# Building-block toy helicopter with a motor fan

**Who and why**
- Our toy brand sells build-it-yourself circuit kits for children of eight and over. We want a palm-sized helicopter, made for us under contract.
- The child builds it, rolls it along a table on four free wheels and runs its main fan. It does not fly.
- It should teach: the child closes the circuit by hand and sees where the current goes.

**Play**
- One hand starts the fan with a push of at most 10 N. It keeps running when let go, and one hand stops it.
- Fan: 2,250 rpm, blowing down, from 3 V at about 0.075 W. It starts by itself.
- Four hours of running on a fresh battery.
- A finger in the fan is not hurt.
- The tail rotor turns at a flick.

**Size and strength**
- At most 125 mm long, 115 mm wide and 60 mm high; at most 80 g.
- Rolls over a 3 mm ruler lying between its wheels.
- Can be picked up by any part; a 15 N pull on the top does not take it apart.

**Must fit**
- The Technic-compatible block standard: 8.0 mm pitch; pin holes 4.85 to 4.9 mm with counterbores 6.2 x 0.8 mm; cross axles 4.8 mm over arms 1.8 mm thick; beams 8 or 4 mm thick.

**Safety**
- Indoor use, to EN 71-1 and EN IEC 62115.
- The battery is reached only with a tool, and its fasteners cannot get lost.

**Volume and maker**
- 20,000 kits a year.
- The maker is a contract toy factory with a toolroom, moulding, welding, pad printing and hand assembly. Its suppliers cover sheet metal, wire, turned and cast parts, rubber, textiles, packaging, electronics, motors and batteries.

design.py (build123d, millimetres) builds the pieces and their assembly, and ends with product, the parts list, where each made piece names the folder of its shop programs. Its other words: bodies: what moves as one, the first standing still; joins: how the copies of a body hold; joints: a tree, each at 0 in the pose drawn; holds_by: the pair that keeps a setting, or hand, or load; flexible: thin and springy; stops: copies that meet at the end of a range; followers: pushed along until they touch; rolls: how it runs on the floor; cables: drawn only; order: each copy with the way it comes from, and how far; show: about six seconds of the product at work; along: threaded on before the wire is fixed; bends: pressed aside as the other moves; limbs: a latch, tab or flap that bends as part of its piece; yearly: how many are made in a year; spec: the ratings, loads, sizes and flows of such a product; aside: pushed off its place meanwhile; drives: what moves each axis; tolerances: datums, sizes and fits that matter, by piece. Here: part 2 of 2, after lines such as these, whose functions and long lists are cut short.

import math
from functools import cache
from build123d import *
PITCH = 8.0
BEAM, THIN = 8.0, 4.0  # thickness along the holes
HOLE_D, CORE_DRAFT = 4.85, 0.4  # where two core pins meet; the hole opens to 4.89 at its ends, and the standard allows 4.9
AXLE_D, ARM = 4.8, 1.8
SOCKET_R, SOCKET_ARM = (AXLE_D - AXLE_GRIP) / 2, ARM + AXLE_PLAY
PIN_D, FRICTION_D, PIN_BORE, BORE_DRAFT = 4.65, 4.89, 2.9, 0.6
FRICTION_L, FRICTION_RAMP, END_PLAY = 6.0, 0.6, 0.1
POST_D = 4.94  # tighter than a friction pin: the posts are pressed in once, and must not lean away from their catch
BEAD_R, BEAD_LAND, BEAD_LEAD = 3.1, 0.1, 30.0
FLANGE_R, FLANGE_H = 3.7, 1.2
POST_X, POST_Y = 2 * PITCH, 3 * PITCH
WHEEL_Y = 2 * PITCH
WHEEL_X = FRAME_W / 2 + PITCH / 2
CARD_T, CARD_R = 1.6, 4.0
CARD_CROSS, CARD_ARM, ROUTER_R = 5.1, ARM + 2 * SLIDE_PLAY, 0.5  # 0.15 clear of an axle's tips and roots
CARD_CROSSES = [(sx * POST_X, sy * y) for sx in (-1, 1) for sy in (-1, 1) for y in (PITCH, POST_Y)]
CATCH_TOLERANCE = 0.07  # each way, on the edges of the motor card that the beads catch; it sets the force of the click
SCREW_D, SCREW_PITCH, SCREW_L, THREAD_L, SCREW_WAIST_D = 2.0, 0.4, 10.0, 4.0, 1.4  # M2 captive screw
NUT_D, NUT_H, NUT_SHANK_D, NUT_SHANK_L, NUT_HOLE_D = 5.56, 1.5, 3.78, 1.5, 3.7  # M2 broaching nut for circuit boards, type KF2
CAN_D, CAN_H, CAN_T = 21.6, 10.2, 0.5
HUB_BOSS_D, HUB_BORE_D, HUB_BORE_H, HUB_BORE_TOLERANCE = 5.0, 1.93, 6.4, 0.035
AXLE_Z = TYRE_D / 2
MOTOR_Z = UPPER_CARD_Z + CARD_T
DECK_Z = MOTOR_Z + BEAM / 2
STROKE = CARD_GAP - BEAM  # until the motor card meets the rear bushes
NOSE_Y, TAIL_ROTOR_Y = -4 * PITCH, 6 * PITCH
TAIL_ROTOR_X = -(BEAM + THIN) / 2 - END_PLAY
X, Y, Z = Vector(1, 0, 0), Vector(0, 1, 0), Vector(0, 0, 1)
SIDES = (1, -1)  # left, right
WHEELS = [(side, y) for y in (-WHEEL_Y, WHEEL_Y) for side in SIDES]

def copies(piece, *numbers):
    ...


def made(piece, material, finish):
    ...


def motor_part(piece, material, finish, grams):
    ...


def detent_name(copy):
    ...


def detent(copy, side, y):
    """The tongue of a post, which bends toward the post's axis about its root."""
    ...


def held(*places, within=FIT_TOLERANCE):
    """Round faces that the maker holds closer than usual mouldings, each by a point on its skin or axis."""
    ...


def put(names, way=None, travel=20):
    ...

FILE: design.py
GREY, YELLOW, BLUE, TAN, BLACK = "#a0a5a9 plastic", "#f2cd37 plastic", "#0055bf plastic", "#f3dc9b plastic", "#10161c plastic"
POM = "acetal (POM)"
WHEEL_NAMES = ["front left wheel", "front right wheel", "rear left wheel", "rear right wheel"]
STATOR = ["Motor can-1", "Motor end cap-1", *[f"Motor {part}-{n}" for part in ("bearing", "magnet", "wedge", "brush") for n in (1, 2)]]
ARMATURE = ["Motor shaft-1", "Motor armature-1", "Motor commutator-1", *copies("Motor coil", 1, 2, 3), *copies("Motor washer", 1, 2)]
POSTS = [*copies("Front post", 1, 2), *copies("Rear post", 1, 2)]

product = {
    "name": "Building-block toy helicopter, a push-along model with a motor fan",
    "yearly": 20000,
    "pieces": {
        **made("Frame", "ABS", GREY),
        **made("Wing", "ABS", "#237841 plastic"),
        **made("Nose plate", "ABS", "#c91a09 plastic"),
        **made("Nose connector", "ABS", "#fe8a18 plastic"),
        **made("Tailplane", "ABS", YELLOW),
        **made("Tail carrier", "ABS", YELLOW),
        **made("Tail rotor", "ABS", YELLOW),
        **made("Bush", "ABS", GREY),
        **made("Rim", "ABS", GREY),
        **made("Tyre", "TPE", "black rubber"),
        **made("Pin", POM, GREY),
        **made("Long pin", POM, BLUE),
        **made("Friction axle pin", POM, BLUE),
        **made("Smooth axle pin", POM, TAN),
        **made("Tail peg", POM, TAN),
        **made("Nose axle", POM, GREY),
        **made("Front post", POM, BLACK),
        **made("Rear post", POM, BLACK),
        **made("Hub", "PP", YELLOW),
        **made("Blade", "PP", "clear"),
        **made("Battery card", "FR4", BLACK),  # both cards: black solder mask and gold lands
        **made("Motor card", "FR4", BLACK),
        "Contact spring": {"folder": "contact_spring", "material": "spring steel", "finish": "nickel", "flexible": True},
        **made("Cell cover", "ABS", "#a5a9b4 plastic"),
        "Cell contact": {"folder": "cell_contact", "material": "phosphor bronze", "finish": "nickel", "flexible": True},
        "Cell": {"bought": "CR2032 lithium coin cell 3 V 0.22 Ah", "material": "stainless steel 304", "finish": "stainless steel", "grams": 3.0},
        "Cover screw": {"bought": "captive screw M2 x 10, waisted, low pan head with cross recess", "material": "stainless steel 304", "finish": "stainless steel",
                        "threads": [{"male": True, "d": SCREW_D, "pitch": SCREW_PITCH, "from": [0, 0, THREAD_L - SCREW_L], "to": [0, 0, -SCREW_L]}]},
        "Cover nut": {"bought": "broaching nut M2 for circuit boards, type KF2, knurled shank", "material": "stainless steel 303", "finish": "stainless steel",
                      "threads": [{"male": False, "d": SCREW_D, "pitch": SCREW_PITCH, "from": [0, 0, NUT_SHANK_L], "to": [0, 0, -NUT_H]}]},
        **motor_part("Motor can", "steel DC01", "tin", 4.0),
        **motor_part("Motor end cap", "PA6", "#efe6c0 plastic", 0.45),
        **motor_part("Motor bearing", "sintered bronze", "bronze", 0.09),
        **motor_part("Motor magnet", "ferrite", "dark grey paint", 1.1),
        **motor_part("Motor wedge", "rubber", "black rubber", 0.04),
        **motor_part("Motor brush", "phosphor bronze", "bronze", 0.02),
        **motor_part("Motor shaft", "stainless steel 420", "steel", 0.6),
        **motor_part("Motor armature", "electrical steel M400-50A", "steel", 1.7),
        **motor_part("Motor coil", "copper", "copper", 0.45),
        **motor_part("Motor commutator", "copper", "copper", 0.1),
        **motor_part("Motor washer", "PET", "white plastic", 0.002),
    },
    "bodies": {
        "chassis": ["Frame-1"],
        "deck": ["Frame-2", "Motor card-1", *STATOR, *copies("Wing", 1, 2), *copies("Friction axle pin", 1, 2, 3, 4), *copies("Tail peg", 1, 2),
                 *copies("Tailplane", 1, 2), *copies("Pin", 5, 6), "Tail carrier-1", "Smooth axle pin-1"],
        "main rotor": [*ARMATURE, "Hub-1", *copies("Blade", 1, 2, 3)],
        "tail rotor": ["Tail rotor-1"],
        **{name: [f"Rim-{n}", f"Tyre-{n}"] for n, name in enumerate(WHEEL_NAMES, 1)},
    },
    "joins": [
        *[[name, "Frame-1", "snap"] for name in POSTS],
        *[[f"Pin-{n}", "Frame-1", "snap"] for n in (1, 2, 3, 4)],
        *[[f"Tyre-{n}", f"Rim-{n}", "snap"] for n in (1, 2, 3, 4)],
        *[[f"Pin-{n}", f"Rim-{n}", "snap"] for n in (1, 2, 3, 4)],
        *[[f"Bush-{n}", f"Rear post-{n}", "press"] for n in (1, 2)],
        *[[name, "Motor card-1", "snap"] for name in POSTS],
        *[[name, "Battery card-1", "solder"] for name in ("Cell contact-1", *copies("Contact spring", 1, 2))],
        *[[name, "Battery card-1", "press"] for name in copies("Cover nut", 1, 2)],
        ["Friction axle pin-5", "Frame-1", "snap"],
        ["Friction axle pin-5", "Nose connector-1", "press"],
        ["Long pin-1", "Nose connector-1", "press"],
        *[["Long pin-1", name, "press"] for name in copies("Nose plate", 1, 3)],
        *[["Long pin-1", name, "snap"] for name in copies("Nose plate", 2, 4)],
        *[["Nose axle-1", name, "press"] for name in ("Bush-3", *copies("Nose plate", 1, 2, 3, 4))],
        *[[f"Friction axle pin-{n}", "Frame-2", "snap"] for n in (1, 2, 3, 4)],
        *[[f"Friction axle pin-{n}", f"Wing-{(n + 1) // 2}", "press"] for n in (1, 2, 3, 4)],
        *[[name, "Motor card-1", "solder"] for name in ("Motor can-1", *copies("Motor brush", 1, 2))],
        *[[peg, "Frame-2", "snap"] for peg in copies("Tail peg", 1, 2)],
        *[[peg, name, "press"] for peg in copies("Tail peg", 1, 2) for name in copies("Tailplane", 1, 2)],
        *[[f"Pin-{n}", name, "snap"] for n in (5, 6) for name in ("Tail carrier-1", "Tailplane-2")],
        *[[f"Pin-{n}", "Tailplane-1", "snap"] for n in (5, 6)],  # the lips click right through it, and it lies between collar and Tailplane-2
        ["Tail rotor-1", "Smooth axle pin-1", "snap"],
        ["Smooth axle pin-1", "Tail carrier-1", "press"],
        ["Hub-1", "Motor shaft-1", "press"],
        *[["Hub-1", name, "overmould"] for name in copies("Blade", 1, 2, 3)],
    ],
    "joints": [
        {"name": "deck press", "type": "slide", "on": "chassis", "moves": "deck", "at": [POST_X, -POST_Y, MOTOR_Z], "axis": [0, 0, -1], "range": [0, STROKE],
         "holds_by": ["Front post-1", "Motor card-1"]},  # all four tongues hold it: 7 N clicks it on, and 5 N beyond the springs' push clicks it off
        {"name": "main rotor", "type": "hinge", "on": "deck", "moves": "main rotor", "at": [0, 0, MOTOR_Z + CAN_H / 2], "axis": [0, 0, 1]},
        {"name": "tail rotor", "type": "turn-slide", "on": "deck", "moves": "tail rotor", "at": [TAIL_ROTOR_X, TAIL_ROTOR_Y, DECK_Z], "axis": [-1, 0, 0],
         "range": {"slide": [0, BEAM - THIN - 2 * END_PLAY]}},
        *[{"name": name, "type": "hinge", "on": "chassis", "moves": name, "at": [side * WHEEL_X, y, AXLE_Z], "axis": [1, 0, 0]}
          for name, (side, y) in zip(WHEEL_NAMES, WHEELS)],
    ],
    "limbs": [  # The tongues face outward: they centre the deck between them, and finger and thumb can pinch a pair.
        *[detent(f"{piece}-{n}", side, y) for piece, y in (("Front post", -POST_Y), ("Rear post", POST_Y)) for n, side in enumerate(SIDES, 1)],
    ],
    "followers": [{"joint": detent_name(name), "between": [detent_name(name), "Frame-2", "Motor card-1"], "toward": -1} for name in POSTS],
    "stops": [{"joint": "deck press", "at": STROKE, "between": ["Motor card-1", "Bush-1"]},
              {"joint": "deck press", "at": 0, "between": ["Motor card-1", detent_name("Front post-1")]}],
    # The springs are coils, not leaves: the card meets them after 4.2 and squeezes them by 1 of the 4.2 that they can give
    "bends": [[name, "Motor card-1"] for name in copies("Contact spring", 1, 2)],
    # The torques are what the cell gives through 50 ohm of motor, cell and fuse, at 7.3 mN m/A: 25 mA at 2,250 rpm, and 60 mA stalled.
    "drives": [{"joint": "main rotor", "by": ["Motor can-1", "Motor shaft-1"], "rated": 0.00018, "peak": 0.0004, "speed": 13500}],
    "rolls": {"along": [0, -1, 0], "wheels": [[name, f"Tyre-{n}"] for n, name in enumerate(WHEEL_NAMES, 1)]},
    # One rail: 3 V from the CR2032, 20 to 25 mA running; cell and fuse hold the stalled motor to 60 mA. There is no driver, sensor or cable.
    # Cell plus > cell contact > fuse F1 > battery card's left pad > left spring > motor card's left pad > motor (C1 across it)
    # > motor card's right pad > right spring > battery card's right pad > cell minus. The deck is the switch, and lifting it is the stop.
    # Nothing in the circuit has a polarity: a cell that is put in upside down turns the fan backward, at the same current.
    "cables": [],
    "order": [
        put(["Frame-1"]),
        put(POSTS, Z),
        put(copies("Pin", 1, 3), X), put(copies("Pin", 2, 4), -X),
        *[step for n, (side, _) in enumerate(WHEELS, 1) for step in (
            {"group": f"wheel {n}", "steps": [put([f"Rim-{n}"]), put([f"Tyre-{n}"], X * side)]}, put([f"@wheel {n}"], X * side))],
        {"group": "battery", "steps": [
            put(["Battery card-1"]), put(["Cell contact-1"], Z), put(copies("Cover nut", 1, 2), -Z), put(copies("Contact spring", 1, 2), Z),
            put(["Cell-1"], -Y, 30), put(["Cell cover-1"], Z), put(copies("Cover screw", 1, 2), Z)]},
        {**put(["@battery"], Z, 30),  # the card presses the front tongues in, and the springs slide over them
         "aside": {detent_name(f"Front post-{n}"): [side * (CARD_CROSS / 2 - BEAD_R), 0, 0] for n, side in enumerate(SIDES, 1)}},
        put(copies("Bush", 1, 2), Z),
        {"group": "nose", "steps": [
            put(["Nose connector-1"]), put(["Long pin-1"], X, 25), put(["Nose plate-1"], X), put(["Nose plate-2"], X), put(["Nose axle-1"], -X, 25),
            put(["Bush-3"], -X), put(["Nose plate-3"], -X), put(["Nose plate-4"], -X), put(["Friction axle pin-5"], Y)]},
        put(["@nose"], -Y),
        {"group": "motor card", "steps": [put(["Motor card-1"]), put([*STATOR, *ARMATURE], Z)]},
        {"group": "tail", "steps": [
            put(["Tail carrier-1"]), put(copies("Pin", 5, 6), Z), put(["Tailplane-1"], Z), put(["Tailplane-2"], Z), put(copies("Tail peg", 1, 2), -Z),
            put(["Smooth axle pin-1"], -X), put(["Tail rotor-1"], -X)]},
        {"group": "fan", "steps": [put(copies("Blade", 1, 2, 3)), put(["Hub-1"], Z)]},  # the hub is moulded round the blades
        {"group": "deck", "steps": [
            put(["Frame-2"]), put(copies("Friction axle pin", 1, 2, 3, 4), -Z), put(["@motor card"], -Z, 30), put(copies("Wing", 1, 2), -Z),
            put(["@tail"], Z), put(["@fan"], Z)]},
        put(["@deck"], Z),
    ],
    "show": [
        {"move": {"deck press": STROKE}, "seconds": 0.8},
        {"move": {"main rotor": 720}, "seconds": 1.0},
        {"move": {"main rotor": 2880, "roll": 100, "tail rotor.turn": 720}, "seconds": 2.4, "steady": True},
        {"move": {"main rotor": 3960, "roll": 0, "tail rotor.turn": 1080}, "seconds": 1.4, "steady": True},
        {"move": {"deck press": 0, "main rotor": 4320}, "seconds": 0.8},
    ],
    "tolerances": {  # every face that grips: each axle with its cross hole, and each pin with its round one
        "Frame": held((POST_X, WHEEL_Y, HOLE_D / 2), (0, -POST_Y, HOLE_D / 2), *[(x, y, THIN / 2) for x, y in CARD_CROSSES]),
        "Pin": held((PIN_D / 2, 0, THIN)),
        "Long pin": held((FRICTION_D / 2, 0, THIN), (FRICTION_D / 2, 0, -THIN)),
        **{name: held((FRICTION_D / 2, 0, THIN), (0, AXLE_D / 2, -THIN)) for name in ("Friction axle pin", "Tail peg")},
        **{name: held((POST_D / 2, 0, THIN), (0, AXLE_D / 2, -THIN)) for name in ("Front post", "Rear post")},
        "Smooth axle pin": held((PIN_D / 2, 0, THIN), (0, AXLE_D / 2, -THIN)),
        "Nose axle": held((0, AXLE_D / 2, THIN)),
        "Wing": held((0, -SOCKET_R, 0), (SOCKET_R, 2 * PITCH, 0)),
        "Nose plate": held((SOCKET_R, 2 * PITCH, 0), (PITCH, 0, THIN / 8)),
        "Tailplane": held(*[(side * 2 * PITCH, -SOCKET_R, 0) for side in SIDES]),
        "Bush": held((0, SOCKET_R, (BEAM - FLANGE_H) / 2)),
        "Nose connector": held((0, PITCH + (BEAM - FLANGE_H) / 2, SOCKET_R), (0, 0, THIN / 2)),
        "Tail carrier": held(((BEAM - FLANGE_H) / 2, 0, SOCKET_R)),
        "Motor card": {"features": [{"at": [side * (POST_X + CARD_CROSS / 2), y, CARD_T / 2], "place": CATCH_TOLERANCE} for side in SIDES for y in (-POST_Y, POST_Y)]},
        "Hub": held((HUB_BORE_D / 2, 0, HUB_BORE_H / 2), within=HUB_BORE_TOLERANCE),
    },
    "spec": {"grams": 70,
             "volts": 3, "watts": 0.075, "run_hours": 4, "use": "toy", "rpm": 2250},
}
